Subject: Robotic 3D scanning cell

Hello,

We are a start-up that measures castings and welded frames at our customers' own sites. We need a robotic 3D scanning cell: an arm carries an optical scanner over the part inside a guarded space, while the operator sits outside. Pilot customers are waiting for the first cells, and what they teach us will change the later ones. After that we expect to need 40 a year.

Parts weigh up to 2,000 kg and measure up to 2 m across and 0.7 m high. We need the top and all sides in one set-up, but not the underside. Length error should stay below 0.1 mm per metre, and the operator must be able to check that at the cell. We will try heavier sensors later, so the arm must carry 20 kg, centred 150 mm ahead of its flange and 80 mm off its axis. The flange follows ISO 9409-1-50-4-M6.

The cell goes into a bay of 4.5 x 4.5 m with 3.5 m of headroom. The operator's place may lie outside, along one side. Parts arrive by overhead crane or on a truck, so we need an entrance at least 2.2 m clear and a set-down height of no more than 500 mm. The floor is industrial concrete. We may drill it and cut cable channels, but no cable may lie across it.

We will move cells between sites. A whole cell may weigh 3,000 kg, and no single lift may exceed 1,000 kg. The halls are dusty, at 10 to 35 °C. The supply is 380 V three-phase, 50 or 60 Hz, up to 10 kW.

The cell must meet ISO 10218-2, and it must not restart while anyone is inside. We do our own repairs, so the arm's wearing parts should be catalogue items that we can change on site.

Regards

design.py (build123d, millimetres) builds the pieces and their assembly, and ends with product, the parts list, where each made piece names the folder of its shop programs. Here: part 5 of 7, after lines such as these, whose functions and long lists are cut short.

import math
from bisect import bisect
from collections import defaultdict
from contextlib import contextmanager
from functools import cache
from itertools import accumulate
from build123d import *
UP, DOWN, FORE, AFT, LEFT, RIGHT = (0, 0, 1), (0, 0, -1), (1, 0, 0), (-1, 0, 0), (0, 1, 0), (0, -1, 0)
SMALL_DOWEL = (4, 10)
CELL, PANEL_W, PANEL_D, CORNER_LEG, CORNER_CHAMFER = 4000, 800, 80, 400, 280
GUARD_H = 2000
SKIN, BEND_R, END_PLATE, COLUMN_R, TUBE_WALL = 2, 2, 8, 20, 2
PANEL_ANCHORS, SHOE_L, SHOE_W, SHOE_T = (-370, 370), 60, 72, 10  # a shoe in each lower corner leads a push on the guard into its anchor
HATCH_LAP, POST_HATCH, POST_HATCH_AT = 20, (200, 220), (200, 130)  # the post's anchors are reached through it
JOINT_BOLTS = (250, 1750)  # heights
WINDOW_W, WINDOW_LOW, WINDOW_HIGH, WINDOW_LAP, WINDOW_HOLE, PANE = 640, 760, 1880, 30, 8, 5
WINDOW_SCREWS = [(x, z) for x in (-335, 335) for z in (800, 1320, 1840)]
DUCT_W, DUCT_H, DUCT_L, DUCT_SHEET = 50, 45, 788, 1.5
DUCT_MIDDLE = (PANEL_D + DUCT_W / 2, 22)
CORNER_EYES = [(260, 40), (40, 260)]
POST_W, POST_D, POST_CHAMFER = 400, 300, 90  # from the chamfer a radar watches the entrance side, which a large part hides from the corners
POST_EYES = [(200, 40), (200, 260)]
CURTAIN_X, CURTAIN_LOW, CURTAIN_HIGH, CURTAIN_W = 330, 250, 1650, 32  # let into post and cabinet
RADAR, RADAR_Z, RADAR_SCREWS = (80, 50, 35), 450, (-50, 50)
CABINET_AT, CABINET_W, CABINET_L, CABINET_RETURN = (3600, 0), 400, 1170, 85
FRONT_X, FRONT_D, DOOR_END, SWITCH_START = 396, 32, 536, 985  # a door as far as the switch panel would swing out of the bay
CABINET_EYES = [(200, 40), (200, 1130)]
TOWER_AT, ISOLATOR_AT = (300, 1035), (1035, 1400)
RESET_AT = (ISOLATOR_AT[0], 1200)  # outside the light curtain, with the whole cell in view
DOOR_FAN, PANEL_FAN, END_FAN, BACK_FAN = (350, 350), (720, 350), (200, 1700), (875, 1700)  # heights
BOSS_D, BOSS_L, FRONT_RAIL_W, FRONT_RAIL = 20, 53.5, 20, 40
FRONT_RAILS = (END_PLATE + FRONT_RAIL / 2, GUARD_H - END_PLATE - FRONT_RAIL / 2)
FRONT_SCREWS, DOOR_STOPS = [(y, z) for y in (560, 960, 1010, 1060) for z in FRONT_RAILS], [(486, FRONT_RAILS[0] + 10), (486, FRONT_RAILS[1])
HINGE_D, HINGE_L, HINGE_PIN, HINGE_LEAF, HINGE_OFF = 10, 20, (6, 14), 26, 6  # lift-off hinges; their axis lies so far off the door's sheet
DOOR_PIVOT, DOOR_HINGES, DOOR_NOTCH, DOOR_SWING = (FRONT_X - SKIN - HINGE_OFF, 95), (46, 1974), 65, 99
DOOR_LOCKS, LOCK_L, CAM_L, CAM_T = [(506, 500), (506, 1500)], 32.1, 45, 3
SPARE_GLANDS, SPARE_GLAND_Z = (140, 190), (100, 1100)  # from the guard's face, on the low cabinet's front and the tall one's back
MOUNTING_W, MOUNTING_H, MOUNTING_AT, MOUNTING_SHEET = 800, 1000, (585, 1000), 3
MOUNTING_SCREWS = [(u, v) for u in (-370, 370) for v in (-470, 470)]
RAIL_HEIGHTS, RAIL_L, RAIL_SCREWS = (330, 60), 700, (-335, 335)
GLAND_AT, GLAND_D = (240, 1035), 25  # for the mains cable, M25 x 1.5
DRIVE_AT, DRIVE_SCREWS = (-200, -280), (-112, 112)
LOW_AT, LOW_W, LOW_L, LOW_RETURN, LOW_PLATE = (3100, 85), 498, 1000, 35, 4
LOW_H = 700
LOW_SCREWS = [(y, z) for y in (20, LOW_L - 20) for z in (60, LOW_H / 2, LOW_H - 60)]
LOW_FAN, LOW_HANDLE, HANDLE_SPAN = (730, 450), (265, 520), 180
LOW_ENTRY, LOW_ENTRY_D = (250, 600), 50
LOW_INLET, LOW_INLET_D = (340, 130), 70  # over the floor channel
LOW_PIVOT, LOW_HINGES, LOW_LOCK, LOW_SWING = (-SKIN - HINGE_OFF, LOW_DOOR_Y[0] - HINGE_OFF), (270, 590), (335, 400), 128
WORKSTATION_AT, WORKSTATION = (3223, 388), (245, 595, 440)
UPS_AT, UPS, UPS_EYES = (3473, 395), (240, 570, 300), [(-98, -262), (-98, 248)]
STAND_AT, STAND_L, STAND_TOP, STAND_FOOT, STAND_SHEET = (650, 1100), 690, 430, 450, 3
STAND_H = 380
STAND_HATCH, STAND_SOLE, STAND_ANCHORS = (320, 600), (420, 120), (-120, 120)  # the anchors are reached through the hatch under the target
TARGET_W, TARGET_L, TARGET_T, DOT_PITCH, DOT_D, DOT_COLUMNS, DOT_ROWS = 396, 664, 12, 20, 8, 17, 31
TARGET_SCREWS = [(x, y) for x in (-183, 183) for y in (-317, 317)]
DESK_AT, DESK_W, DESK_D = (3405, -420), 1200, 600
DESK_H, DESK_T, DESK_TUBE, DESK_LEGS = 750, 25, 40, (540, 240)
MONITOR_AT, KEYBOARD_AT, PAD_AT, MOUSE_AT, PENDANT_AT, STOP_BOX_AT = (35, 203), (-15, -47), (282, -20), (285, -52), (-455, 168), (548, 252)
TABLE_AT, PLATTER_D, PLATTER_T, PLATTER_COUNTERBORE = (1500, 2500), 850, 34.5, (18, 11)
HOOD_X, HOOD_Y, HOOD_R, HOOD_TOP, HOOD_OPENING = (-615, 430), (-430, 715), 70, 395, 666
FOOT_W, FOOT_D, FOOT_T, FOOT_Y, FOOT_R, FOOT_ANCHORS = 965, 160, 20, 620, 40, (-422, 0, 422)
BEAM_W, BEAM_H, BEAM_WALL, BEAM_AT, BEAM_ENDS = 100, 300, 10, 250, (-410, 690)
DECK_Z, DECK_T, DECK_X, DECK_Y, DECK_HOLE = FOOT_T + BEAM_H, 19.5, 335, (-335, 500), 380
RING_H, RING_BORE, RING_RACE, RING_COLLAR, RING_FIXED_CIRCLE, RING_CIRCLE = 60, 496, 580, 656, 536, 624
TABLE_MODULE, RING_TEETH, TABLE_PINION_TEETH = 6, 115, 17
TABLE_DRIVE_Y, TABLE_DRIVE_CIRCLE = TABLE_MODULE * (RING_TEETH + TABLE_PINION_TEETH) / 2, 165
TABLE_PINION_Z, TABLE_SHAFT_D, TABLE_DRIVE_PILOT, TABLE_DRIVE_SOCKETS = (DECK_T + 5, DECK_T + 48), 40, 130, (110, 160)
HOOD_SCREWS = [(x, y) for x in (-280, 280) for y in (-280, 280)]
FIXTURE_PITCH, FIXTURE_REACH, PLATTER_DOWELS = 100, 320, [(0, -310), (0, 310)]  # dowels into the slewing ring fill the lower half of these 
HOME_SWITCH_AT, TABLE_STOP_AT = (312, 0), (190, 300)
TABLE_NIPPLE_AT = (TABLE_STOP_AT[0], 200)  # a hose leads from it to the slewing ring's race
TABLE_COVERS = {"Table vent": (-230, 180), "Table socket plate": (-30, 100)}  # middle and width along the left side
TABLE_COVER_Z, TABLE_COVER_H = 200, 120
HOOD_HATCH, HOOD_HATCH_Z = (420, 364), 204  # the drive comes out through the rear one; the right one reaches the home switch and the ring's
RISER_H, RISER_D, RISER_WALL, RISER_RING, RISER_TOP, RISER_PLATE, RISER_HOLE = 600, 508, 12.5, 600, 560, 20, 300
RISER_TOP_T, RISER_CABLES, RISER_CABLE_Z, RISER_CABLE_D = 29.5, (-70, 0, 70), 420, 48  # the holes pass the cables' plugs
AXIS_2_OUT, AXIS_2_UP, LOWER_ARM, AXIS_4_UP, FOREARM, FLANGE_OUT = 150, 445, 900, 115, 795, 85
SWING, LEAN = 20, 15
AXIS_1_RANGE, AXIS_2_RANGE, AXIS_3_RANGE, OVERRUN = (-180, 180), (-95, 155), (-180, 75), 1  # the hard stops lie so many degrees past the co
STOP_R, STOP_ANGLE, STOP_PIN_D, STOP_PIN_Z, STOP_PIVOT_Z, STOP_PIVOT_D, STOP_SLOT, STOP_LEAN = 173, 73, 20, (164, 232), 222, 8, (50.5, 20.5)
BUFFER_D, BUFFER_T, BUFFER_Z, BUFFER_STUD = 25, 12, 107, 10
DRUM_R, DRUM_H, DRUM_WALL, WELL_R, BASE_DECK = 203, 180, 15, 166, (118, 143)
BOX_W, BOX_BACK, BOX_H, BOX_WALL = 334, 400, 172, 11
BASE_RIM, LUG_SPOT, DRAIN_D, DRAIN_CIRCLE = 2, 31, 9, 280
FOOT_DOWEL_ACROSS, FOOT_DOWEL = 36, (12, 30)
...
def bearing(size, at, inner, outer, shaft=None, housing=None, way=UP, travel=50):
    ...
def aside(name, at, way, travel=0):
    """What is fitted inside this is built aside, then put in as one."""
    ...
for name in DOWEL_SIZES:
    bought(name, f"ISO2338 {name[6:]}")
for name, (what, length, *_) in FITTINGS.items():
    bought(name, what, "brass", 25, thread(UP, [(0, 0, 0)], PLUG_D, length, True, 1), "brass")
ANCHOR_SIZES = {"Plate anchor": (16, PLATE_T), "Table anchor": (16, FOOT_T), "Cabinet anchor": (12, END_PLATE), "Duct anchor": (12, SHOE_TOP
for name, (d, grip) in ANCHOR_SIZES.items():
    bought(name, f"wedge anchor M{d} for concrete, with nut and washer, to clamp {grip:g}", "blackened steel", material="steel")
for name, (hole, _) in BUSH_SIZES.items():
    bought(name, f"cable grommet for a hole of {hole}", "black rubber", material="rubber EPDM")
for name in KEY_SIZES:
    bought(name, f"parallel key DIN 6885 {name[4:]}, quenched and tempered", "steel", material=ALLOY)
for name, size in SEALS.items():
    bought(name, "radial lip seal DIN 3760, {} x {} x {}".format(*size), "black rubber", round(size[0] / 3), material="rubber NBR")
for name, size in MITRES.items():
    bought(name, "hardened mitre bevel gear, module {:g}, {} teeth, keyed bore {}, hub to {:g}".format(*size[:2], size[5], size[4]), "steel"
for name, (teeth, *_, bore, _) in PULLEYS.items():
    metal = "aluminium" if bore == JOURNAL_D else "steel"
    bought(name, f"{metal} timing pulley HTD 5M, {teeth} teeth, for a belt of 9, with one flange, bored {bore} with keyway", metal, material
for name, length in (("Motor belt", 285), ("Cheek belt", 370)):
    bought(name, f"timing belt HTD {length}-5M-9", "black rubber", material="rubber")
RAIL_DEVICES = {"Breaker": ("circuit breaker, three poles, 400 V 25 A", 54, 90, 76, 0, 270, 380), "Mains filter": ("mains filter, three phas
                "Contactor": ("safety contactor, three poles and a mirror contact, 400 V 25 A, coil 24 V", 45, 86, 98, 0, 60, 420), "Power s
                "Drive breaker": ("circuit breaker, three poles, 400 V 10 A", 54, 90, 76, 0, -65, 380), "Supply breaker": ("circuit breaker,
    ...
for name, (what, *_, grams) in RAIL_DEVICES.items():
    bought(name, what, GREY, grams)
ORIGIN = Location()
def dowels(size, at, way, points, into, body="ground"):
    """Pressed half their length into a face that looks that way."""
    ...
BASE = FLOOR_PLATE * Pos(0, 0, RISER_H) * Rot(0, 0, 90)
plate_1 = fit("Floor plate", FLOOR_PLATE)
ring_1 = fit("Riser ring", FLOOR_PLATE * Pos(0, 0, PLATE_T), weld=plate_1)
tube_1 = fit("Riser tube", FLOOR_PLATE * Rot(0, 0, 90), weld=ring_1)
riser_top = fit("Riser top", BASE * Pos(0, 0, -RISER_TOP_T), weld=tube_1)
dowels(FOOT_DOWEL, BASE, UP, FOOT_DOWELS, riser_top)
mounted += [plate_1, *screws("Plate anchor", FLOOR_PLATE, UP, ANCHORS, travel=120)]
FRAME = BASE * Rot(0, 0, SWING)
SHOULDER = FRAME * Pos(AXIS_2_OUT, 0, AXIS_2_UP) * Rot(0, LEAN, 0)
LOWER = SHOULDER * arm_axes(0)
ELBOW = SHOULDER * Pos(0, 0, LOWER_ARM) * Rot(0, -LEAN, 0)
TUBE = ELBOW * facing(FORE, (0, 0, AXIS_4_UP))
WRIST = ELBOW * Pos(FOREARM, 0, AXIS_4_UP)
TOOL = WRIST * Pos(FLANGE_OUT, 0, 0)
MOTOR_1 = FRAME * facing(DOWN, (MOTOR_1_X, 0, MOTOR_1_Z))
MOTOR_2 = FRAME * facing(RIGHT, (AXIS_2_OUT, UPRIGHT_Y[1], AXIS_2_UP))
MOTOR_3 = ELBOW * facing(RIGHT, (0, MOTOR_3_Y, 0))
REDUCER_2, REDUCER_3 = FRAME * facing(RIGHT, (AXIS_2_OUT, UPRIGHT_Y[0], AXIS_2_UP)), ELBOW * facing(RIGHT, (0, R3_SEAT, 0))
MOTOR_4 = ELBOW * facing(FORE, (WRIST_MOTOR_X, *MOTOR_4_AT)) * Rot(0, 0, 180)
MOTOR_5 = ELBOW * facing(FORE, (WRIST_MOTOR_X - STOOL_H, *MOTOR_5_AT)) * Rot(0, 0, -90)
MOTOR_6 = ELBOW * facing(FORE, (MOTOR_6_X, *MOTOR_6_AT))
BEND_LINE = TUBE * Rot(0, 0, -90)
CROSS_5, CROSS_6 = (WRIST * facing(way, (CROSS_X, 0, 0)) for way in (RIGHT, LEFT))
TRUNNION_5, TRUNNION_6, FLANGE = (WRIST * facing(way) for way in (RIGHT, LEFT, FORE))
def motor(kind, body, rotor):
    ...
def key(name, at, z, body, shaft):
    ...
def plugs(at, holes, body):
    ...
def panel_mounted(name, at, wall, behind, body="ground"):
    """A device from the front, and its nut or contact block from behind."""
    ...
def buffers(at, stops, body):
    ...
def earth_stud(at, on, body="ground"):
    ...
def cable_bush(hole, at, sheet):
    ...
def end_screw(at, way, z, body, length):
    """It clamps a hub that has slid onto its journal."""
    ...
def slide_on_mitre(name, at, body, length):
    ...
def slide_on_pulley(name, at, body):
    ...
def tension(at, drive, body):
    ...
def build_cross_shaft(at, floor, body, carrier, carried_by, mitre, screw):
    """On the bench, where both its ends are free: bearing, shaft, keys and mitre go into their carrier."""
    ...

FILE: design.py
def build_wrist():
    housing = fit("Wrist housing", WRIST, "forearm")
    for at, floor, body, mitre, screw in ((CROSS_5, RIGHT_POCKET, "bend cross shaft", "Bend cross mitre", 12), (CROSS_6, LEFT_POCKET, "flange cross shaft", "Flange cross mitre", 16)):
        with aside(body, at, UP, 75):
            carrier = fit("Bearing carrier", at * Pos(0, 0, floor - CARRIER_L), "forearm")
            build_cross_shaft(at, floor, body, carrier, "forearm", mitre, screw)
        joins.append([carrier, housing, "press"])
    fit("Tilt seal", TRUNNION_6 * Pos(0, 0, FORK_Y), "forearm", UP, 40, press=housing)
    fit("Tilt housing", WRIST, "tilt", FORE, 120)
    fit_unit([("Bend reducer case", "forearm"), ("Bend reducer output", "tilt"), ("Bend reducer input", "bend input")], TRUNNION_5, UP, 45)
    screws("Screw M4x20", WRIST, RIGHT, R5_CASE_SCREWS, "forearm", R5["flange_z"][1] - R5["flange_z"][0], 40)
    with aside("trunnion", TRUNNION_6, UP, 70):
        trunnion = fit("Trunnion", TRUNNION_6, "tilt")
        _, outer = bearing("6813", TRUNNION_6 * Pos(0, 0, TILT_BEARING_Y), "tilt", "forearm", shaft=trunnion, travel=20)
        build_cross_shaft(TRUNNION_6, LEFT_POCKET, "idler", trunnion, "tilt", "Idler mitre", 16)
    joins.append([outer, housing, "press"])  # by a sleeve on the outer ring, with the housing on the anvil
    screws("Screw M6x90", WRIST, LEFT, TILT_SCREWS, "tilt", LEFT_POCKET - TILT_SEAT, 110)
    with aside("flange reducer", FLANGE, UP, 70):
        fit_unit([("Flange reducer case", "tilt"), ("Flange reducer output", "flange"), ("Flange reducer input", "flange input")], FLANGE)
        slide_on_mitre("Flange mitre", FLANGE, "flange input", 16)
    screws("Screw M3x35", WRIST, FORE, R6_CASE_SCREWS, "tilt", R6["flange_z"][1] - TILT_NOSE, 45)
    with aside("tool flange", FLANGE, UP, 10):
        fit("Dowel", TOOL * facing(FORE) * Pos(*TOOL_DOWEL, -8), "flange", UP, 12, press=fit("Tool flange", FLANGE, "flange"))
    screws("Screw M4x14", FLANGE, UP, R6_OUTPUT_SCREWS, "flange", FLANGE_T - FLANGE_COUNTERBORE[1], 22)
    for cover, way, side, floor, cross, axis, shafts in (("Right wrist cover", RIGHT, -1, RIGHT_POCKET, CROSS_5, TRUNNION_5, ("bend cross shaft", "bend input")),
                                                         ("Left wrist cover", LEFT, 1, LEFT_POCKET, CROSS_6, TRUNNION_6, ("flange cross shaft", "idler"))):
        pocket = axis * Pos(0, 0, floor)
        slide_on_pulley("Cross pulley", cross * Pos(0, 0, floor), shafts[0])
        fit("Cheek belt", pocket, "forearm", UP, 20)
        slide_on_pulley("Side pulley", pocket, shafts[1])
        tension(pocket, CHEEK_BELT, "forearm")
        fit(cover, WRIST * facing(way, (0, side * CHEEK_Y, 0)), "forearm", UP, 20)
        screws("Screw M4x10", WRIST, way, [(x, side * CHEEK_Y, z) for x, z in WRIST_COVER_SCREWS], "forearm", COVER_LUG, 25)


def build_tube():
    tube = fit("Tube", TUBE, "forearm")
    with aside("bearing cap", TUBE, DOWN, 80):
        cap = fit("Bearing cap", TUBE, "housing")
        fit("Tube seal", TUBE * Pos(0, 0, HOUSING_FRONT + CAP_T - 8), "housing", UP, 12, press=cap)
    bearing("6918", TUBE * Pos(0, 0, TUBE_BEARINGS[1]), "forearm", "housing", shaft=tube, way=DOWN, travel=65)
    fit("Bearing spacer", TUBE, "housing", DOWN, 45)
    bearing("6918", TUBE * Pos(0, 0, TUBE_BEARINGS[0]), "forearm", "housing", shaft=tube, way=DOWN, travel=25)
    front, _ = bearing("6905", TUBE * Pos(0, 0, TUBE_END - 9), "bend shaft", "forearm", housing=tube, travel=15)
    with aside("bend shaft", TUBE, DOWN, 580):
        shaft = fit("Bend shaft", BEND_LINE, "bend shaft", press=front)
        fit("Needle bearing", TUBE * Pos(0, 0, BEND_SHAFT[1] - NEEDLE_L), "bend shaft", UP, 14, press=shaft)
    fit("Roll gear", TUBE * Rot(0, 0, 180), "forearm", DOWN, 80)
    screws("Screw M6x30", TUBE, DOWN, GEAR_4_SCREWS, "forearm", TUBE_BEARINGS[0] - GEAR_4_X[0] - 6.5, 40)
    bearing("6805", TUBE * Pos(0, 0, GEAR_4_X[0]), "bend shaft", "forearm", shaft=shaft, way=DOWN, travel=58)
    key("Key 8x5x10", BEND_LINE, BEND_SHAFT_KEYS[1], "bend shaft", shaft)
    fit("Bend drive mitre", BEND_LINE * Pos(0, 0, CROSS_AT) * Rot(180, 0, 0), "bend shaft", DOWN, 20, press=shaft)
    inner = fit("Flange shaft", TUBE, "flange shaft", DOWN, 640)
    key("Key 3x3x8", TUBE, FLANGE_SHAFT_KEYS[1], "flange shaft", inner)
    slide_on_mitre("Flange drive mitre", TUBE * Pos(0, 0, CROSS_AT) * Rot(180, 0, 0), "flange shaft", 12)


def build_upper_arm():
    housing, pad = fit("Arm housing", ELBOW, "housing"), ELBOW * STOOL
    plugs(ELBOW, HOUSING_PLUGS + GREASE_PLUGS, "housing")
    buffers(ELBOW, STOPS_3, "housing")
    fit("Buffer", ELBOW * facing(RIGHT, BUMPER_AT), "housing", UP, BUFFER_STUD + 3)
    with aside("tube", TUBE, UP, 160):
        build_tube()
    screws("Screw M5x16", ELBOW, FORE, CAP_SCREWS, "housing", CAP_T - 5, 20)
    with aside("roll motor", MOTOR_4, DOWN, 230):
        _, shaft = fit_unit([("Gearmotor case", "housing"), ("Gearmotor shaft", "roll motor")], MOTOR_4)
        fit("Roll pinion", MOTOR_4, "roll motor", UP, 30, press=shaft)
    screws("Screw M6x20", ELBOW, AFT, ROLL_MOTOR_SCREWS, "housing", ROLL_MOTOR["flange_t"], 200)
    fit("Bend seal", pad * Pos(0, 0, -BEND_SEAL[2]), "housing", UP, 40, press=housing)
    key("Key 8x5x10", BEND_LINE, BEND_SHAFT_KEYS[0], "bend shaft", "Bend shaft-1")
    fit("Bend pulley", BEND_LINE * Pos(0, 0, WRIST_MOTOR_X) * Rot(180, 0, 0), "bend shaft", UP, 35, press="Bend shaft-1")
    key("Key 3x3x8", TUBE, FLANGE_SHAFT_KEYS[0], "flange shaft", "Flange shaft-1")
    coupling = fit("Coupling", TUBE, "flange shaft", DOWN, 16, clamp="Flange shaft-1")
    fit("Motor belt", pad, "housing", UP, 60)
    tension(pad, MOTOR_BELT, "housing")
    dowels(SMALL_DOWEL, pad, UP, [(*at, 0) for at in STOOL_DOWELS], housing, "housing")
    fit("Motor stool", pad, "housing", UP, 70)
    screws("Screw M5x40", pad, UP, [(*at, STOOL_H) for at in STOOL_SCREWS], "housing")
    with aside("bend motor", MOTOR_5, DOWN, 230):
        _, shaft = fit_unit([("Wrist motor case", "housing"), ("Wrist motor shaft", "bend motor")], MOTOR_5)
        fit("Motor pulley", MOTOR_5 * Pos(0, 0, STOOL_H) * Rot(180, 0, 0), "bend motor", DOWN, 30, press=shaft)
    screws("Screw M5x16", MOTOR_5, DOWN, motor_screws(WRIST_MOTOR, DOWN, (0, 0, 0)), "housing", WRIST_MOTOR["flange_t"], 200)
    fit("Motor spacer", MOTOR_6, "housing", DOWN, 200)
    joins.append([fit_unit([("Wrist motor case", "housing"), ("Wrist motor shaft", "flange shaft")], MOTOR_6, DOWN, 200)[1], coupling, "clamp"])  # with the mitre at the shaft's front end set by a depth gauge
    screws("Screw M5x50", MOTOR_6, DOWN, motor_screws(WRIST_MOTOR, DOWN, (0, 0, 0)), "housing", WRIST_MOTOR["flange_t"], 230)
    fit_unit([("Elbow reducer case", "housing"), ("Elbow reducer output", "lower arm")], REDUCER_3, UP, 40)
    places["Elbow reducer output"][0] = LOWER * Pos(LOWER_ARM, 0, -R3_SEAT)
    screws("Screw M6x30", ELBOW, RIGHT, R3_CASE_BOLTS, "housing", R3["flange_t"], 70)
    with aside("elbow motor", MOTOR_3, DOWN, 220):
        rotor = fit_unit(motor("Elbow motor", "housing", "elbow rotor"), MOTOR_3)[2]
        fit("Elbow reducer input", REDUCER_3, "elbow rotor", UP, 40, press=rotor)
    screws("Screw M6x20", ELBOW, LEFT, MOTOR_3_SCREWS, "housing", ELBOW_MOTOR["flange_t"], 225)
    fit("Junction", ELBOW * facing(RIGHT, (JUNCTION_AT[0], JUNCTION_Y, JUNCTION_AT[1])), "housing", UP, 35)
    screws("Screw M5x16", ELBOW, RIGHT, JUNCTION_SCREWS, "housing", 8, 70)
    with aside("motor cover", ELBOW, [(0, 3, 0), (-7, 0, 2), (0, 9, 0), (-7, 0, 2), (0, 260, 0)]):
        cover = fit("Motor cover", ELBOW, "housing")
        fit_all("Insert M5", [ELBOW * facing(RIGHT, (x, SEAM_Y, z)) for x, z in COVER_SCREWS], "housing", UP, 12, press=cover)
    screws("Screw M5x16", ELBOW, RIGHT, [(x, COVER_SCREW_Y, z) for x, z in COVER_SCREWS], "housing", 0, 40)
    with aside("wrist", WRIST, FORE, 70):
        build_wrist()
    for side in map(Vector, (FORE, LEFT, AFT, RIGHT)):
        screws("Screw M6x20", TUBE, DOWN, [p for p in WRIST_SCREWS if side.dot(Vector(p)) > POCKET_FLOOR], "forearm", then=[side * 50])


def board(name, at, points, body):
    """A circuit board on four standoffs."""
    fit_all("Standoff", [at * Pos(*p, 0) for p in points], body, UP, 10)
    fit(name, at * Pos(0, 0, 10), body, UP, 20)
    screws("Screw M3x6", at, UP, [(*p, 10) for p in points], body, 1.6)


HOUSING_CLAMP_PLACE, WRIST_CLAMP_PLACE = ELBOW * facing(DOWN, HOUSING_CLAMP) * Rot(0, 0, -85), WRIST * facing(DOWN, WRIST_CLAMP)
BRAKE_BOARD_PLACE = BASE * facing(DOWN, (*BRAKE_BOARD_AT, BOX_CEILING - 10))
BUTTON_PLACE, BASE_EARTH = BASE * Pos(*BRAKE_BOARD_AT, BOX_H), BASE * Pos(-302, 35, BASE_RIM)
MEASURING_UNIT_PLACE = BASE * facing(DOWN, (*MEASURING_UNIT_AT, BOX_CEILING - 10))
SUMP_NIPPLE, DRAIN_COCK = BASE * facing(DOWN, (*SUMP_OUTLET, BASE_DECK[0] + 2)), BASE * facing(DOWN, (*DRAIN_COCK_AT, BASE_RIM - SOCKET_PLATE_T))

with aside("arm", BASE, UP, 100):
    with aside("frame", FRAME, UP, 100):
        frame_1 = fit("Frame", FRAME, "frame")
        plugs(FRAME, FRAME_PLUGS, "frame")
        buffers(FRAME, STOPS_2, "frame")
        fit("Stop pin", FRAME * STOP_PIVOT, "stop pin", UP, 80)
        fit(f"Dowel {STOP_PIVOT_D}x{STOP_PIVOT_L}", FRAME * STOP_PIVOT * facing(FORE, (-STOP_PIVOT_L / 2, 0, 0)), "frame", UP, 80, press=frame_1)
        fit("Guide seal", FRAME * Pos(0, 0, GEAR_ROOM_TOP), "frame", DOWN, 65, press=frame_1)
        fit_unit([("Base reducer case", "frame"), ("Base reducer output", "ground"), ("Base reducer centre gear", "centre gear")], FRAME, DOWN, 55)
        places["Base reducer output"][0] = BASE
        screws("Screw M10x35", FRAME, DOWN, R1_CASE_BOLTS, "frame", R1_FLANGE_Z[1] - R1_FLANGE_Z[0])
    fit("Base", BASE, "ground", DOWN, 60)
    screws("Screw M12x40", BASE, DOWN, R1_OUTPUT_BOLTS, travel=170)
    with aside("guide tube", BASE, DOWN, 270):
        fit("Guide tube", BASE)
        fit("O-ring", BASE * Pos(0, 0, sum(GUIDE_GROOVE_Z) / 2), travel=140)
    screws("Screw M5x16", BASE, DOWN, GUIDE_SCREWS, lift=6, travel=135)
    fit("Hose nipple", SUMP_NIPPLE, travel=BASE_DECK[0] + 15)
    with aside("brake buttons", BASE, UP, 25):
        fit("Button cover", BUTTON_PLACE)
        for spot in BUTTONS:
            panel_mounted("Brake button", BUTTON_PLACE * Pos(*spot, BUTTON_COVER_T), BUTTON_COVER_T, "Button nut")
    screws("Screw M4x10", BUTTON_PLACE, UP, [(0, y, BUTTON_COVER_T) for y in BUTTON_COVER_SCREWS])
    board("Brake board", BRAKE_BOARD_PLACE, BRAKE_BOARD_SCREWS, "ground")  # the buttons' leads are long enough to plug in below the base first
    with aside("button lid", BASE, UP, 20):
        button_lid = fit("Button lid", BUTTON_PLACE * Pos(0, 0, BUTTON_COVER_T), "button lid")
        fit_all("Magnet", [BUTTON_PLACE * Pos(*at, BUTTON_COVER_T) for at in BUTTON_MAGNETS], "button lid", DOWN, 10, glue=button_lid)
    fit("Measuring unit", MEASURING_UNIT_PLACE, "ground", UP, 160)
    screws("Screw M5x12", BASE, DOWN, MEASURING_UNIT_POSTS, lift=3, travel=165)
    with aside("socket plate", BASE, DOWN, 30):
        earth_stud(BASE_EARTH, fit("Socket plate", BASE))
        fit("Drain cock", DRAIN_COCK, travel=25)
        fit_all("Arm socket", [BASE * facing(DOWN, (*at, BASE_RIM - SOCKET_PLATE_T)) for at in SOCKETS], travel=20)
        screws("Screw M4x8", BASE, DOWN, [p for at in SOCKETS for p in ring(UP, (*at, BASE_RIM - SOCKET_PLATE_T), SOCKET_SCREWS, 4, 45)], lift=3, travel=70)
    screws("Screw M6x12", BASE, DOWN, SOCKET_PLATE_SCREWS, lift=SOCKET_PLATE_T)
    with aside("base motor", MOTOR_1, DOWN, 70):
        rotor_1 = fit_unit(motor("Motor", "frame", "base rotor"), MOTOR_1)[2]
        fit("Base pinion", MOTOR_1, "base rotor", UP, 45, press=rotor_1)
    screws("Screw M8x25", FRAME, UP, MOTOR_1_SCREWS, "frame", LARGE_MOTOR["flange_t"], 290)
    fit_unit([("Shoulder reducer case", "frame"), ("Shoulder reducer output", "lower arm")], REDUCER_2, UP, 50)
    places["Shoulder reducer output"][0] = LOWER * Pos(0, 0, -UPRIGHT_Y[0])
    screws("Screw M8x35", FRAME, RIGHT, R2_CASE_BOLTS, "frame", R2["flange_t"], 65)
    with aside("shoulder motor", MOTOR_2, DOWN, 160):
        rotor_2 = fit_unit(motor("Motor", "frame", "shoulder rotor"), MOTOR_2)[2]
        fit("Shoulder reducer input", REDUCER_2, "shoulder rotor", UP, 55, press=rotor_2)
    screws("Screw M8x25", FRAME, LEFT, MOTOR_2_SCREWS, "frame", LARGE_MOTOR["flange_t"], 290)
    fit("Lower arm", LOWER, "lower arm", UP, 30)
    screws("Screw M12x40", LOWER, UP, SHOULDER_BOLTS, "lower arm", travel=95)
    fit("Shoulder cap", LOWER * Pos(0, 0, SHOULDER_CAP_Z), "lower arm", UP, 30)
    screws("Screw M4x10", LOWER, UP, SHOULDER_CAP_SCREWS, "lower arm", 4, 25)
    with aside("upper arm", ELBOW, LEFT, 30):
        build_upper_arm()
    screws("Screw M10x50", LOWER, UP, ELBOW_BOLTS, "lower arm", travel=95)
    for x in CONDUIT_BOSSES:
        fit("Conduit clamp", LOWER * Pos(x, 6, CONDUIT_BOSS_Z), "lower arm", UP, 15)
    fit("Conduit clamp", HOUSING_CLAMP_PLACE, "housing", UP, 20)
    fit("Conduit clamp", WRIST_CLAMP_PLACE, "forearm", UP, 20)
for x, y, z in FOOT_BOLTS:
    screws("Washer M16", BASE, UP, [(x, y, z)], travel=30, then=[(2 * x, 2 * y, 0)])
    screws("Screw M16x65", BASE, UP, [(x, y, z)], lift=3, travel=95, then=[(2 * x, 2 * y, 0)])

for y in RISER_CABLES:
    nearest = max(abs(y) - RISER_CABLE_D / 2 - 4, 0)  # where the flange meets the round wall
    cable_bush(RISER_CABLE_D, BASE * facing(AFT, (-math.sqrt((RISER_D / 2) ** 2 - nearest ** 2), y, RISER_CABLE_Z - RISER_H)), tube_1)

# Scanner
ADAPTOR = TOOL * facing(FORE)
with aside("scanner adaptor", ADAPTOR, UP, 12):
    dowels(SMALL_DOWEL, ADAPTOR, UP, [(*ADAPTOR_DOWEL, ADAPTOR_L)], fit("Scanner adaptor", ADAPTOR, "flange"), "flange")
screws("Screw M6x20", ADAPTOR, UP, TOOL_SCREWS, "flange", ADAPTOR_FLANGE, 80)
fit("Scanner bracket", TOOL, "flange", FORE, 10)
screws("Screw M6x20", ADAPTOR, UP, ADAPTOR_SCREWS, "flange", ADAPTOR_L + BRACKET_T)
with aside("scanner optics", TOOL, DOWN, 90):
    optical_beam = fit("Optical beam", TOOL, "flange")
    dowels(SMALL_DOWEL, TOOL, UP, CAMERA_DOWELS[::2] + BRACKET_DOWELS, optical_beam, "flange")
    fit_all("Diamond pin 4x10", [TOOL * at * Pos(0, DOWEL_SPAN[1], BEAM_TOP - SMALL_DOWEL[1] / 2) for at in CAMERAS], "flange", UP, SMALL_DOWEL[1], glue=optical_beam)  # turned to place before the retaining compound cures
    fit_all("Camera", [TOOL * at for at in CAMERAS], "flange", UP, 10)
    fit("Projector", TOOL, "flange", UP, 70)
    screws("Screw M4x16", TOOL, DOWN, CAMERA_BOLTS + PROJECTOR_BOLTS, "flange")
    fit("Scanner socket", TOOL * facing(DOWN, (*SCANNER_SOCKET_AT, BEAM_Z)), "flange", UP, 14)
    board("Trigger board", TOOL * Pos(TRIGGER_BOARD_X, 0, PROJECTOR_TOP), TRIGGER_BOARD_SCREWS, "flange")
screws("Screw M6x20", TOOL, DOWN, [(ADAPTOR_L + BRACKET_T / 2, y, BEAM_Z) for y in BRACKET_SCREWS], "flange")
with aside("scanner shell", TOOL, UP, 100):
    shell_1 = fit("Scanner shell", TOOL, "flange")
    fit_all("Insert M4", [TOOL * facing(DOWN, (*at, BEAM_TOP)) for at in SHELL_SCREWS], "flange", UP, 10, press=shell_1)
    for at in LAMPS:
        panel_mounted("Scanner lamp", TOOL * Pos(*at, SHELL_TOP), SHELL_WALL, "Lamp nut", "flange")
screws("Screw M4x14", TOOL, DOWN, [(*at, BEAM_Z) for at in SHELL_SCREWS], "flange")


def screwed_on(name, at, points, lift, body="ground"):
    """A cover or unit on tapping screws."""
    label = fit(name, at, body, UP, 50)
    screws("Tapping screw 4.8x13", at, UP, points, body, lift, 40)
    return label


def filter_fan(at, body="ground"):
    return screwed_on("Filter fan", at, fan_screws(UP, (0, 0, 0)), 4, body)


def lock(at, cam, door, body):
    fit_unit([("Lock housing", door), ("Lock barrel", body)], at, UP, 40)
    fit("Panel nut", at * facing(DOWN, (0, 0, -SKIN)), door, UP, 40)
    fit(cam, at, body, DOWN, 10)
    end_screw(at, DOWN, -LOCK_L - CAM_T, body, 12)


# Turntable
TABLE = Pos(*TABLE_AT, 0)
TABLE_FEET = [TABLE * Pos(*HOOD_MIDDLE, 0) * Rot(0, 0, angle) * Pos(0, FOOT_Y, 0) for angle in (0, 180)]
TABLE_DRIVE = TABLE * Pos(0, TABLE_DRIVE_Y, DECK_Z)
TABLE_NIPPLE = TABLE * facing(AFT, (HOOD_X[0], *TABLE_NIPPLE_AT))
TABLE_EARTH, HOOD_EARTH = TABLE * facing(FORE, (BEAM_AT + BEAM_W / 2, 560, 150)), TABLE * facing(AFT, (HOOD_X[1] - SKIN, 560, 150))
with aside("turntable", TABLE, UP, 50):
    deck_1 = fit("Table deck", TABLE * Pos(0, 0, DECK_Z))
    lying = lambda way, x, y: TABLE * Plane((x, y, FOOT_T + BEAM_H / 2), x_dir=FORE if way == LEFT else LEFT, z_dir=way).location
    beams = [fit("Table beam", lying(LEFT, side * BEAM_AT, BEAM_ENDS[0]), way=LEFT, weld=deck_1) for side in (-1, 1)]
    for side in (-1, 1):
        fit("Table cross beam", lying(FORE, BEAM_W / 2 - BEAM_AT, side * BEAM_AT), way=RIGHT, travel=BEAM_H + 10, weld=[deck_1, *beams])
    feet = [fit("Table foot", at, way=DOWN, travel=20, weld=beams) for at in TABLE_FEET]
    earth_stud(TABLE_EARTH, beams[1])
    fit_all("Weld boss", [TABLE * Pos(*at, RING_Z) for at in HOOD_SCREWS], travel=20, weld=deck_1)
    with aside("table drive", TABLE, [(0, 0, -TABLE_PINION_Z[1] - 2), (0, 500, 0)]):
        shaft_7 = fit_unit([("Table drive case", "ground"), ("Table drive shaft", "table pinion")], TABLE_DRIVE)[1]
        places["Table drive shaft"][0] = TABLE_DRIVE * Rot(0, 0, -90)
        fit("Table pinion", TABLE_DRIVE * Rot(0, 0, -90), "table pinion", UP, 60, press=shaft_7)
    screws("Screw M10x30", TABLE, DOWN, [(x, y, DECK_Z) for x, y, _ in TABLE_DRIVE_SCREWS], lift=15, travel=DECK_Z + 20)
    fit("Home switch", TABLE * Pos(*HOME_SWITCH_AT, DECK_Z), way=DOWN, travel=30)
    screws("Switch nut", TABLE, DOWN, [(*HOME_SWITCH_AT, DECK_Z)], travel=35)
    dowels(FOOT_DOWEL, TABLE * Pos(0, 0, RING_Z), UP, RING_DOWELS, deck_1)
    with aside("slewing ring", TABLE, UP, 60):
        outer_ring = fit_unit([("Slewing inner ring", "ground"), ("Slewing outer ring", "platter")], TABLE * Pos(0, 0, RING_Z) * Rot(0, 0, -90))[1]
        dowels(PLATTER_DOWEL, TABLE * Pos(0, 0, RING_Z + RING_H), UP, [(*at, 0) for at in PLATTER_DOWELS], outer_ring, "platter")
    screws("Screw M12x55", TABLE, UP, [(x, y, RING_Z + RING_H - 21) for x, y, _ in RING_BOLTS], travel=75)
for at in TABLE_FEET:
    mounted += screws("Table anchor", at, UP, [(x, -24, FOOT_T) for x in FOOT_ANCHORS], travel=120)
mounted += feet
with aside("hood", TABLE, UP, HOOD_TOP + PLATTER_DOWEL[1]):
    top_1 = fit("Hood top", TABLE * Pos(0, 0, HOOD_Z[1]))
    left_1 = fit("Hood left side", TABLE, way=DOWN, travel=20, weld=top_1)
    earth_stud(HOOD_EARTH, fit("Hood right side", TABLE, way=DOWN, travel=HOOD_TOP, weld=[top_1, left_1]))
    for at in HOOD_HATCH_PLACES:
        screwed_on("Hood hatch", TABLE * at, hatch_screws(HOOD_HATCH), SKIN)
    panel_mounted("Grease nipple", TABLE_NIPPLE, SKIN, "Nipple nut")
    panel_mounted("Table stop button", TABLE * facing(AFT, (HOOD_X[0], *TABLE_STOP_AT)), SKIN, "Stop contacts")
    for name, (middle, width) in TABLE_COVERS.items():
        screwed_on(name, TABLE * facing(AFT, (HOOD_X[0], middle, TABLE_COVER_Z)), [(y - middle, z - TABLE_COVER_Z, 0) for _, y, z in table_cover_screws(name)], 4)
screws("Button screw M6x16", TABLE, UP, [(*at, HOOD_TOP) for at in HOOD_SCREWS], travel=60)
PLATTER = TABLE * Pos(0, 0, RING_Z + RING_H)
fit("Platter", PLATTER, "platter", UP, 30)
screws("Screw M10x40", PLATTER, UP, PLATTER_BOLTS, "platter", PLATTER_T - PLATTER_COUNTERBORE[1], 60)


# Guard

def clinch_nuts(at, way, points, sheet):
    """way: the side of the sheet that their bodies stand on."""
    fit_all("Clinch nut", [at * facing(way, p) for p in points], travel=5, press=sheet)


def roof(name, at, skins, eyes):
    """A top plate, with weld nuts under it for the lifting eyes."""
    with aside(f"{name.lower()} {len(places[name])}", at, UP, 20):
        top = fit(name, at * Pos(0, 0, COLUMN_Z[1]), weld=skins)
        fit_all("Weld nut", [at * facing(DOWN, (*p, COLUMN_Z[1])) for p in eyes], travel=15, weld=top)
    fit_all("Eye bolt", [at * Pos(*p, GUARD_H) for p in eyes], travel=25)
    return top


def close_column(name, at, skins, eyes):
    foot = fit(name, at, way=DOWN, travel=20, weld=skins)
    roof(name, at, skins, eyes)
    return foot


def light_curtain(at, x):
    return screwed_on("Light curtain", at * facing(RIGHT, (x, 0, 0)), [(0, z, 0) for z in CURTAIN_SCREWS], 2)


# The corner columns stand on the floor, bolted to the anchored panels on both sides
CORNERS = [ORIGIN, Pos(0, CELL, 0) * Rot(0, 0, -90)]
for k, at in enumerate(CORNERS, 1):
    with aside(f"corner {k}", at, UP, 50):
        outer = fit("Corner outer skin", at)
        clinch_nuts(at, AFT, [(CORNER_LEG - SKIN, PANEL_D / 2, z) for z in JOINT_BOLTS], outer)
        clinch_nuts(at, RIGHT, [(PANEL_D / 2, CORNER_LEG - SKIN, z) for z in JOINT_BOLTS], outer)
        inner = fit("Corner inner skin", at, way=(0.7071, 0.7071, 0), travel=20, weld=outer)
        close_column("Corner plate", at, [outer, inner], CORNER_EYES)
        lid = fit("Corner duct lid", at, travel=GUARD_H, weld=inner)
        fit("Corner duct wall", at, way=(0.7071, 0.7071, 0), travel=20, weld=lid)
        fit(f"Cable bush {POST_INLET_D}", at * RADAR_INLET, way=[(0, 0, 12), (0, -DUCT_H, 0)], snap=inner)
        screwed_on("Radar", at * RADAR_PLACE, [(u, 0, 0) for u in RADAR_SCREWS], 2)

POST = Pos(CELL - POST_W, CELL - POST_D, 0)
with aside("post", POST, UP, 50):
    far = POST * Pos(POST_W, POST_D, 0) * Rot(0, 0, 180)
    outer = fit("Post outer half", far)
    clinch_nuts(far, AFT, [(POST_W - SKIN, PANEL_D / 2, z) for z in JOINT_BOLTS], outer)
    inner = fit("Post inner half", POST, way=RIGHT, travel=20, weld=outer)
    mounted.append(close_column("Post plate", POST, [outer, inner], POST_EYES))
    cable_bush(POST_INLET_D, far * facing(FORE, (POST_W, *DUCT_MIDDLE)), outer)
    light_curtain(POST, CURTAIN_X)
    screwed_on("Radar", POST * POST_RADAR_PLACE, [(u, 0, 0) for u in RADAR_SCREWS], 2)
for spot in POST_EYES:
    mounted += screws("Cabinet anchor", POST, UP, [(*spot, END_PLATE)], travel=POST_HATCH_AT[1], then=[(0, -POST_D, 0)])
screwed_on("Post hatch", POST * POST_HATCH_PLACE, hatch_screws(POST_HATCH), SKIN)

CABINET = Pos(*CABINET_AT, 0)
ENTRANCE_END = CABINET * Pos(CABINET_W, CABINET_L, 0) * Rot(0, 0, 180)
MOUNTING = CABINET * facing(FORE, (SKIN + BOSS_L, *MOUNTING_AT))
RAIL_FACE = FRONT_X - SKIN - BOSS_L
CABINET_EARTH, FRONT_EARTH, PANEL_EARTH, SWITCH_EARTH = CABINET * facing(FORE, (SKIN, 900, 300)), *(CABINET * facing(AFT, (FRONT_X - SKIN, y, 600)) for y in (200, 880, ISOLATOR_AT[0]))
DOOR_AXIS, DOOR_LOCK_PLACES = CABINET * Pos(*DOOR_PIVOT), [CABINET * facing(FORE, (FRONT_X, *at)) for at in DOOR_LOCKS]


def device_place(name, shift=0):
    *_, rail, along, _ = RAIL_DEVICES[name]
    return MOUNTING * Pos(along + shift, RAIL_HEIGHTS[rail], MOUNTING_SHEET)


with aside("cabinet", CABINET, UP, 50):
    end_1 = fit("Cabinet guard end", CABINET)
    clinch_nuts(CABINET, FORE, [(SKIN, PANEL_D / 2, z) for z in JOINT_BOLTS], end_1)
    floor_1 = fit("Cabinet floor", CABINET, way=DOWN, travel=20, weld=end_1)
    end_2 = fit("Cabinet entrance end", ENTRANCE_END, way=UP, travel=20, weld=floor_1)
    back_1 = fit("Cabinet back", CABINET, way=AFT, travel=20, weld=[end_1, end_2, floor_1])
    earth_stud(CABINET_EARTH, back_1)
    roof_1 = roof("Cabinet roof", CABINET, [end_1, end_2, back_1], CABINET_EYES)
    for z, plate_label, stop_at, hinge_z in zip(FRONT_RAILS, (floor_1, roof_1), DOOR_STOPS, DOOR_HINGES):
        rail_1 = fit("Cabinet rail", CABINET * facing(LEFT, (RAIL_FACE - FRONT_RAIL_W / 2, CABINET_RETURN, z)), way=FORE, travel=110, weld=plate_label)
        door_stop, *_ = fit_all("Weld boss", [CABINET * facing(FORE, (RAIL_FACE, *at)) for at in (stop_at, *[at for at in FRONT_SCREWS if at[1] == z])], weld=rail_1)
        fit("Long hinge pin", DOOR_AXIS * Pos(0, 0, hinge_z), way=FORE, travel=70, weld=rail_1)
    fit_all("Weld boss", [MOUNTING * Pos(*at, -BOSS_L) for at in MOUNTING_SCREWS], travel=CABINET_W, weld=back_1)
    cable_bush(CABINET_INLET_D, CABINET * Pos(*CABINET_INLET, END_PLATE), floor_1)
    cable_bush(CABINET_WAY_D, CABINET * facing(FORE, (SKIN, *CABINET_WAY)), back_1)
    fit("Mains gland", CABINET * Pos(*GLAND_AT, END_PLATE), way=[(0, 0, 2 * FRONT_RAIL), (CABINET_W, 0, 0)])
    for y in SPARE_GLANDS:
        panel_mounted("Spare gland", CABINET * facing(AFT, (0, y, SPARE_GLAND_Z[1])), SKIN, "Gland nut")
    panel_mounted("Signal tower", CABINET * Pos(*TOWER_AT, GUARD_H), END_PLATE, "Panel nut")
    for at in (CABINET * facing(RIGHT, (END_FAN[0], 0, END_FAN[1])), ENTRANCE_END * facing(RIGHT, (END_FAN[0], 0, END_FAN[1])), CABINET * facing(AFT, (0, *BACK_FAN))):
        filter_fan(at)
    light_curtain(ENTRANCE_END, CABINET_W - CURTAIN_X)
    with aside("mounting plate", MOUNTING, UP, CABINET_W):
        clinch_nuts(MOUNTING, DOWN, MOUNTING_NUTS, fit("Mounting plate", MOUNTING))
        for k, v in enumerate(RAIL_HEIGHTS):
            with aside(f"rail {k + 1}", MOUNTING, UP, 20):
                rail_1 = fit("Rail", MOUNTING * Pos(0, v, MOUNTING_SHEET))
                row = [(name, shift) for name, size in RAIL_DEVICES.items() if size[4] == k for shift in ((0, -70) if name == "Contactor" else (0,))]
                for name, shift in sorted(row, key=lambda d: RAIL_DEVICES[d[0]][5] + d[1]):
                    fit(name, device_place(name, shift), travel=20, snap=rail_1)
            screws("Screw M6x10", MOUNTING, UP, [(u, v, MOUNTING_SHEET) for u in RAIL_SCREWS], lift=1, travel=20)
        fit("Table servo drive", MOUNTING * Pos(*DRIVE_AT, MOUNTING_SHEET), travel=20)
        screws("Screw M6x10", MOUNTING, UP, [(DRIVE_AT[0], DRIVE_AT[1] + v, MOUNTING_SHEET) for v in DRIVE_SCREWS], lift=3)
    screws("Screw M6x12", MOUNTING, UP, [(*at, 0) for at in MOUNTING_SCREWS], lift=MOUNTING_SHEET, travel=CABINET_W)
mounted.append(floor_1)
for at, side in zip(CABINET_EYES, (1, -1)):
    mounted += screws("Cabinet anchor", CABINET, UP, [(*at, END_PLATE)], travel=180, then=[(0, side * 200, 0), (CABINET_W, 0, 0)])
with aside("cabinet front", CABINET, [(0, 0, HINGE_PIN[1] + 2), (80, 0, 0)]):
    door_1 = fit("Cabinet front", CABINET, "door")
    fit_all("Hinge socket", [DOOR_AXIS * Pos(0, 0, z) for z in DOOR_HINGES], "door", AFT, 40, weld=door_1)
    earth_stud(FRONT_EARTH, door_1, "door")
    filter_fan(CABINET * facing(FORE, (FRONT_X, *DOOR_FAN)), "door")
    for at, body in zip(DOOR_LOCK_PLACES, ("lower lock", "upper lock")):
        lock(at, "Flat cam", "door", body)
with aside("fan panel", CABINET, FORE, 80):
    earth_stud(PANEL_EARTH, fit("Fan panel", CABINET))
    filter_fan(CABINET * facing(FORE, (FRONT_X, *PANEL_FAN)))
with aside("switch panel", CABINET, FORE, 80):
    earth_stud(SWITCH_EARTH, fit("Switch panel", CABINET))
    panel_mounted("Isolator", CABINET * facing(FORE, (FRONT_X, *ISOLATOR_AT)), SKIN, "Isolator contacts")
    panel_mounted("Reset button", CABINET * facing(FORE, (FRONT_X, *RESET_AT)), SKIN, "Reset contacts")
screws("Button screw M6x16", CABINET, FORE, [(FRONT_X, *at) for at in FRONT_SCREWS])

# Each run of four panels: where it starts, and whether its last panel has a duct
RUNS = [(Pos(CORNER_LEG, 0, 0), False), (Pos(0, CELL - CORNER_LEG, 0) * Rot(0, 0, -90), True), (Pos(CELL - CORNER_LEG, CELL, 0) * Rot(0, 0, 180), True)]
for k, (run, ducted) in enumerate(RUNS, 1):
    panels = [run * Pos((n + 0.5) * PANEL_W, 0, 0) for n in range(4)]
    for n, at in enumerate(panels, 4 * k - 3):
        with aside(f"panel {n}", at, RIGHT, 100):
            mounted.append(fit("Guard panel", at))
            fit_all("Panel shoe", [at * Pos(x, PANEL_D / 2, SKIN) * Rot(0, 0, 180 * (x < 0)) for x in PANEL_ANCHORS], way=RIGHT, travel=PANEL_D, weld=mounted[-1])
    fit_all("Guard window", [at * facing(RIGHT, (0, SKIN + PANE, 0)) for at in panels], way=DOWN, travel=90)
    fixings = [((n + 0.5) * PANEL_W + x, 0, z) for n in range(4) for x, z in WINDOW_SCREWS]
    screws("Button screw M6x16", run, RIGHT, fixings)
    screws("Window nut", run, LEFT, fixings, lift=SKIN + PANE, travel=PANEL_D + 20)
    between = [(n * PANEL_W, PANEL_D / 2, z) for n in (1, 2, 3) for z in JOINT_BOLTS]
    screws("Screw M6x12", run, FORE, between + [(0, PANEL_D / 2, z) for z in JOINT_BOLTS], lift=SKIN)
    screws("Nut M6", run, AFT, between, lift=SKIN, travel=18)
    screws("Screw M6x12", run, AFT, [(4 * PANEL_W, PANEL_D / 2, z) for z in JOINT_BOLTS], lift=SKIN)
    fit_all("Cable duct", panels[:3 + ducted], way=LEFT, travel=70)
    for name, numbers in (("Duct anchor", range(3 + ducted)), ("Panel anchor", range(3 + ducted, 4))):
        if numbers:
            mounted += screws(name, run, UP, [((n + 0.5) * PANEL_W + x, PANEL_D / 2, ANCHOR_SIZES[name][1]) for n in numbers for x in PANEL_ANCHORS], travel=80, then=[(0, 2 * PANEL_D, 0)])

# Low cabinet with the arm's controller; workstation and power unit stand on it
LOW = Pos(*LOW_AT, 0)
CONTROLLER, CONTROLLER_AT = (380, 620, 420), (245, 600)
LOW_EARTH, LOW_FRONT_EARTH, LOW_DOOR_EARTH = LOW * facing(AFT, (LOW_W - SKIN, 200, 250)), LOW * facing(FORE, (SKIN, 110, 250)), LOW * facing(FORE, (0, 200, 330))
LOW_AXIS, LOW_LOCK_PLACE = LOW * Pos(*LOW_PIVOT), LOW * facing(AFT, (-SKIN, *LOW_LOCK))

with aside("low cabinet", LOW, [(-60, 0, 0), (0, 0, GUARD_H)]):
    floor_2 = fit("Low cabinet floor", LOW)
    ends = [fit("Low cabinet end", at, travel=20, weld=floor_2) for at in (LOW, LOW * Pos(LOW_W, LOW_L, 0) * Rot(0, 0, 180))]
    top_2 = fit("Low cabinet plate", LOW * Pos(0, 0, LOW_Z[1]), travel=20, weld=ends)
    earth_stud(LOW_EARTH, fit("Low cabinet back", LOW * Pos(LOW_W - SKIN, 0, 0), way=FORE, travel=20, weld=ends))
    for at, end in zip(places["Low cabinet end"], ends):
        cable_bush(LOW_ENTRY_D, at * facing(LEFT, (LOW_ENTRY[0], SKIN, LOW_ENTRY[1])), end)
    cable_bush(LOW_INLET_D, LOW * Pos(*LOW_INLET, LOW_PLATE), floor_2)
    fit("Arm controller", LOW * Pos(*CONTROLLER_AT, LOW_PLATE), way=AFT, travel=LOW_W, rests=floor_2)
    with aside("low cabinet front", LOW, AFT, 60):
        front_2 = fit("Low cabinet front", LOW)
        earth_stud(LOW_FRONT_EARTH, front_2)
        filter_fan(LOW * facing(AFT, (0, *LOW_FAN)))
        for y in SPARE_GLANDS:
            panel_mounted("Spare gland", LOW * facing(AFT, (0, y - LOW_AT[1], SPARE_GLAND_Z[0])), SKIN, "Gland nut")
        fit_all("Short hinge pin", [LOW_AXIS * Pos(0, 0, z) for z in LOW_HINGES], way=AFT, travel=20, weld=front_2)
        with aside("low cabinet door", LOW, [(0, 0, HINGE_PIN[1] + 2), (-60, 0, 0)]):
            door_2 = fit("Low cabinet door", LOW, "low door")
            fit_all("Hinge socket", [LOW_AXIS * Pos(0, 0, z) for z in LOW_HINGES], "low door", AFT, 20, weld=door_2)
            earth_stud(LOW_DOOR_EARTH, door_2, "low door")
            fit("Handle", LOW * facing(AFT, (-SKIN, *LOW_HANDLE)), "low door", travel=10)
            screws("Screw M6x12", LOW, FORE, HANDLE_SCREWS, "low door")
        lock(LOW_LOCK_PLACE, "Cranked cam", "low door", "low lock")
    screws("Tapping screw 4.8x13", LOW, AFT, [(0, *at) for at in LOW_SCREWS])
fit("Power unit", Pos(*UPS_AT, LOW_H), way=[(0, 0, 20), (-60, 0, 0), (0, 0, GUARD_H)], rests=top_2)
fit("Workstation", Pos(*WORKSTATION_AT, LOW_H), rests=top_2)
fit_all("Eye bolt", [Pos(*UPS_AT, LOW_H + UPS[2]) * Pos(*at) for at in UPS_EYES], travel=25)

# Calibration stand
STAND_PLACE = Pos(*STAND_AT, 0)
SOLES = [STAND_PLACE * Pos(0, side * (STAND_L / 2 - STAND_SHEET - STAND_SOLE[1] / 2), 0) for side in (-1, 1)]
with aside("calibration stand", STAND_PLACE, UP, 50):
    body_1 = fit("Stand body", STAND_PLACE)
    clinch_nuts(STAND_PLACE, DOWN, [(*at, STAND_H - STAND_SHEET) for at in TARGET_SCREWS], body_1)
    for y, way, sole in zip((STAND_SHEET - STAND_L / 2, STAND_L / 2), (UP, DOWN), SOLES):
        end_3 = fit("Stand end", STAND_PLACE * facing(RIGHT, (0, y, 0)), way=way, travel=20, weld=body_1)
        mounted.append(fit("Stand sole", sole, way=DOWN, travel=20, weld=end_3))
for sole in SOLES:
    mounted += screws("Cabinet anchor", sole, UP, [(x, 0, END_PLATE) for x in STAND_ANCHORS], travel=STAND_H + 20)
fit("Calibration target", STAND_PLACE * Pos(0, 0, STAND_H), travel=20)
screws("Screw M6x20", STAND_PLACE, UP, [(*at, STAND_H) for at in TARGET_SCREWS], lift=TARGET_T)

# The desk stands free on the floor
fixed = len(bodies["ground"])
DESK = Pos(*DESK_AT, 0)
RAIL_Z = DESK_UNDER - DESK_TUBE / 2
with aside("desk", DESK, UP, 50):
    for side in (-1, 1):
        with aside(f"desk end {side + 2}", DESK, (side, 0, 0), 30):
            x = side * DESK_LEGS[0]
            rail_2 = fit("Desk end rail", DESK * facing(LEFT, (x, DESK_TUBE / 2 - DESK_LEGS[1], RAIL_Z)))
            legs += [fit("Desk leg", DESK * Pos(x, v * DESK_LEGS[1], 0), way=(0, v, 0), travel=20, weld=rail_2) for v in (-1, 1)]
        if side < 0:
            long_rails = [fit("Desk long rail", DESK * facing(FORE, (DESK_TUBE / 2 - DESK_LEGS[0], v * DESK_LEGS[1], RAIL_Z)), travel=20, weld=leg) for v, leg in zip((-1, 1), legs[-2:])]
    joins += [[rail, leg, "weld"] for rail, leg in zip(long_rails, legs[-2:])]
    desk_top = fit("Desk top", DESK * Pos(0, 0, DESK_UNDER), travel=20)
    screws("Tapping screw 4.8x60", DESK, DOWN, [(x, y, DESK_UNDER - DESK_TUBE) for x, y, _ in DESK_PILOTS])
for name, at in (("Monitor", MONITOR_AT), ("Keyboard", KEYBOARD_AT), ("Mouse pad", PAD_AT), ("Pendant", PENDANT_AT)):
    fit(name, DESK * Pos(*at, DESK_H), rests=desk_top)
fit("Mouse", DESK * Pos(*MOUSE_AT, DESK_H + 3) * Rot(0, 0, 90), rests="Mouse pad-1")
joins.append([fit_unit([("Stop box", "ground"), ("Stop box button", "ground")], DESK * Pos(*STOP_BOX_AT, DESK_H))[0], desk_top, "rests"])
places["Stop box button"][0] *= Pos(0, 0, 56)
beside = bodies["ground"][fixed:]



def hinge(name, on, moves, at, way, span=None, **more):
    return {"name": name, "type": "hinge", "on": on, "moves": moves, "at": point(at), "axis": heading(at, way), **({"range": list(span)} if span else {}), **more}


def belted(follows, drive, follower, driver, band):
    return {"follows": follows, "drive": drive, "between": [follower, driver], "belt": band}


def couple(follows, drive, ratio, follower, driver, **more):
    return {"follows": follows, "drive": drive, "ratio": ratio, "between": [follower, driver], **more}


joints = [
    hinge("axis 1", "ground", "frame", BASE, UP, [a - SWING for a in AXIS_1_RANGE]),
    hinge("axis 2", "frame", "lower arm", SHOULDER, LEFT, [a - LEAN for a in AXIS_2_RANGE]),
    hinge("axis 3", "lower arm", "housing", ELBOW, LEFT, [a + LEAN for a in AXIS_3_RANGE]),
    hinge("axis 4", "housing", "forearm", WRIST, FORE, (-400, 400)),
    hinge("axis 5", "forearm", "tilt", WRIST, LEFT, (-120, 120)),
    hinge("axis 6", "tilt", "flange", WRIST, FORE, (-400, 400)),
    hinge("table", "ground", "platter", TABLE, UP),
    hinge("centre gear", "frame", "centre gear", FRAME, UP),
    hinge("base rotor", "frame", "base rotor", MOTOR_1, DOWN),
    hinge("shoulder rotor", "frame", "shoulder rotor", MOTOR_2, DOWN),
    hinge("elbow rotor", "housing", "elbow rotor", MOTOR_3, DOWN),
    hinge("roll motor", "housing", "roll motor", MOTOR_4, UP),
    hinge("bend motor", "housing", "bend motor", MOTOR_5, UP),
    hinge("bend shaft", "forearm", "bend shaft", TUBE, UP),
    hinge("bend cross shaft", "forearm", "bend cross shaft", CROSS_5, DOWN),
    hinge("bend input", "forearm", "bend input", WRIST, LEFT),
    hinge("flange shaft", "forearm", "flange shaft", TUBE, UP),
    hinge("flange cross shaft", "forearm", "flange cross shaft", CROSS_6, UP),
    hinge("idler", "tilt", "idler", WRIST, LEFT),
    hinge("flange input", "tilt", "flange input", WRIST, FORE),
    hinge("table pinion", "ground", "table pinion", TABLE_DRIVE, UP),
    hinge("stop pin", "frame", "stop pin", FRAME * STOP_PIVOT, FORE, (-STOP_LEAN, STOP_LEAN)),
    {"name": "button lid", "type": "slide", "on": "ground", "moves": "button lid", "at": point(BUTTON_PLACE), "axis": heading(BUTTON_PLACE, UP), "range": [0, 30], "loose": True},
    hinge("door", "ground", "door", DOOR_AXIS * Pos(0, 0, DOOR_HINGES[0]), DOWN, (0, DOOR_SWING), after={"lower lock": 90, "upper lock": 90}, holds_by="hand", lifts_off=True),
    hinge("low door", "ground", "low door", LOW_AXIS * Pos(0, 0, LOW_HINGES[0]), UP, (0, LOW_SWING), after={"low lock": 90}, holds_by="hand", lifts_off=True),
    *[hinge(name, door, name, at, UP, (0, 90), holds_by=[f"Lock housing-{k}", f"Lock barrel-{k}"])
      for k, (name, door, at) in enumerate(zip(("lower lock", "upper lock", "low lock"), ("door", "door", "low door"), (*DOOR_LOCK_PLACES, LOW_LOCK_PLACE)), 1)],
]
stops = [
    *[{"joint": "stop pin", "at": side * STOP_LEAN, "between": ["Stop pin-1", "Frame-1"]} for side in (-1, 1)],
    {"joint": "door", "at": 0, "between": [door_1, door_stop]},
    {"joint": "door", "at": DOOR_SWING, "between": [door_1, end_1]},
    {"joint": "low door", "at": 0, "between": [door_2, front_2]},
    {"joint": "low door", "at": LOW_SWING, "between": ["Handle-1", front_2]},
]
# The belt of motor 5 passes axis 4, and the left cheek's belt passes axis 5. The controller adds that axis's angle to the motor's; here each motor follows its own axis only
couples = [
    couple("centre gear", "axis 1", R1_RATIO, "Base reducer centre gear-1", "Base reducer output-1", unit=True),
    couple("base rotor", "centre gear", -CENTRE_TEETH / PINION_1_TEETH, "Base pinion-1", "Base reducer centre gear-1"),
    couple("shoulder rotor", "axis 2", R2["ratio"], "Shoulder reducer input-1", "Shoulder reducer output-1", unit=True),
    couple("elbow rotor", "axis 3", -R3["ratio"], "Elbow reducer input-1", "Elbow reducer output-1", unit=True),
    couple("roll motor", "axis 4", -GEAR_4_TEETH / PINION_4_TEETH, "Roll pinion-1", "Roll gear-1"),
    couple("bend input", "axis 5", -R5["ratio"], "Bend reducer input-1", "Bend reducer output-1", unit=True),
    belted("bend cross shaft", "bend input", "Cross pulley-1", "Side pulley-1", "Cheek belt-1"),
    couple("bend shaft", "bend cross shaft", -1, "Bend drive mitre-1", "Bend cross mitre-1"),
    belted("bend motor", "bend shaft", "Motor pulley-1", "Bend pulley-1", "Motor belt-1"),
    couple("flange input", "axis 6", -R6["ratio"], "Flange reducer input-1", "Flange reducer output-1", unit=True),
    couple("idler", "flange input", -1, "Idler mitre-1", "Flange mitre-1"),
    belted("flange cross shaft", "idler", "Cross pulley-2", "Side pulley-2", "Cheek belt-2"),
    couple("flange shaft", "flange cross shaft", 1, "Flange drive mitre-1", "Flange cross mitre-1"),
    couple("table pinion", "table", -RING_TEETH / TABLE_PINION_TEETH, "Table pinion-1", "Slewing outer ring-1"),
]
followers = [{"joint": "stop pin", "between": ["Stop pin-1", "Base-1"], "pushed": True}]
# Axes 5 and 6 are geared 99:1 and 52.5:1; the controller holds their motors to these torques, which lie inside the ratings of their reducers
drives = [
    {"joint": "axis 1", "by": ["Motor stator-1", "Motor rotor-1"], "rated": 1050, "peak": 2400, "speed": 175, "brake": True},
    {"joint": "axis 2", "by": ["Motor stator-2", "Motor rotor-2"], "rated": 1220, "peak": 3000, "speed": 175, "brake": True},
    {"joint": "axis 3", "by": ["Elbow motor stator-1", "Elbow motor rotor-1"], "rated": 410, "peak": 1000, "speed": 175, "brake": True},
    {"joint": "axis 4", "by": ["Gearmotor case-1", "Gearmotor shaft-1"], "rated": 80, "peak": 180, "speed": 360, "brake": True},
    {"joint": "axis 5", "by": ["Wrist motor case-1", "Wrist motor shaft-1"], "rated": 60, "peak": 100, "speed": 360, "brake": True, "with": "axis 4"},
    {"joint": "axis 6", "by": ["Wrist motor case-2", "Wrist motor shaft-2"], "rated": 20, "peak": 32, "speed": 500, "brake": True, "with": "axis 4"},  # it turns with axis 5 too
    {"joint": "table", "by": ["Table drive case-1", "Table drive shaft-1"], "rated": 2150, "peak": 4000, "speed": 30, "brake": True},
]


def cable(d, *legs, finish="black rubber"):
    """Each leg: a body, a place on it, and rows of x, y, z and heading in that place's axes."""
    return {"d": d, "finish": finish, "through": [[body, point(at, *row[:3]), heading(at, Vector(row[3]).normalized())] for body, at, *rows in legs for row in rows]}


SOCKET_BACK = BASE_RIM - SOCKET_PLATE_T + 16


def from_socket(k, x, y):
    """From a socket in the base, or from the measuring unit, up through the guide tube."""
    if k == "unit":
        start = [(MEASURING_UNIT_AT[0] + 25 + x, MEASURING_UNIT_AT[1] + 20 + y, BOX_CEILING - 50, DOWN), (-190, y - 30, 65 + x, (1, 0.2, -0.3))]
    else:
        sx, sy = SOCKETS[k]
        start = [(sx, sy + y / 2, SOCKET_BACK, UP), (sx + 75, sy * 0.85 + y / 2, 70 + x, FORE)]
    return "ground", BASE, *start, (-75, y, 35 + x, FORE), (x, y, BASE_DECK[0] - 8, UP), (x, y, GUIDE_TOP - 12, UP)


def harness(d, k, x, y, side):
    """From the base to the junction on the arm housing, in a pale sleeve, with a loop over the shoulder and one behind the elbow for their whole ranges."""
    low, high = HARNESS_WINDOWS
    return cable(d, from_socket(k, x, y), ("frame", FRAME, (x, y - 55, 305, RIGHT), (x - 40, -135, 350, (-0.4, 0, 1)), (-60 + side, -116, 620, (0.1, 0, 1)), (30, -114, 760 - side, FORE)),
                 ("lower arm", LOWER, (low - 5, 85 + side, 112, (-0.4, -1, 0.1)), (low, 6 + side, 150, (0.6, -0.4, 0.7)), (low + 90, 6 + side, 186, FORE), (high - 90, 6 + side, 190, FORE),
                  (high, 6 + side, 153, (0.6, 0.3, -0.75))),
                 ("housing", ELBOW, (-172 - side, -114, -55, (-0.4, 0, 1)), (-120 - side, -116, 115 + side, (1, 0, 0.8)), (0, -126, 165 + side, FORE),
                  (JUNCTION_AT[0] - JUNCTION[0] / 2, -131, JUNCTION_AT[1] + 10 + side, (1, 0, -0.5))),
                 finish="#d8d8d8 rubber")


def frame_motor_cable(d, k, x, y, *rows):
    return cable(d, from_socket(k, x, y), ("frame", FRAME, (x, y + 55, 300, LEFT), *rows))


def upper_motor_cable(x, z, *rows):
    """Out of the junction's back, and between the housing's cheek and the stool to a motor's plug."""
    return cable(9, ("housing", ELBOW, (JUNCTION_HOLE[0] + x, JUNCTION_Y + 2, JUNCTION_HOLE[1] + z, (0.2, 1, 0)), *rows), finish="orange rubber")


def terminal(name, side, along=0):
    """On the top (1) or the underside (-1) of a unit on the mounting plate."""
    if name in RAIL_DEVICES:
        _, _, height, _, rail, u, _ = RAIL_DEVICES[name]
        return u + along, RAIL_HEIGHTS[rail] + side * height / 2, 35
    return DRIVE_AT[0] + along, DRIVE_AT[1] + side * 100, 60


def wire(d, start, *legs, end=None, finish="grey rubber"):
    """Inside the cabinet, from a terminal; to another one if end is given."""
    last = [("ground", MOUNTING, (*terminal(*end), (0, -end[1], 0)))] if end else []
    return cable(d, ("ground", MOUNTING, (*terminal(*start), (0, start[1], 0))), *legs, *last, finish=finish)


def loop(d, start, end, rise=60):
    """Between two terminals on the same side of a rail."""
    (u0, v0, w), (u1, v1, _) = terminal(*start), terminal(*end)
    return wire(d, start, ("ground", MOUNTING, ((u0 + u1) / 2, max(v0, v1) + rise if start[1] > 0 else min(v0, v1) - rise, w, (u1 - u0, 0, 0))), end=end)
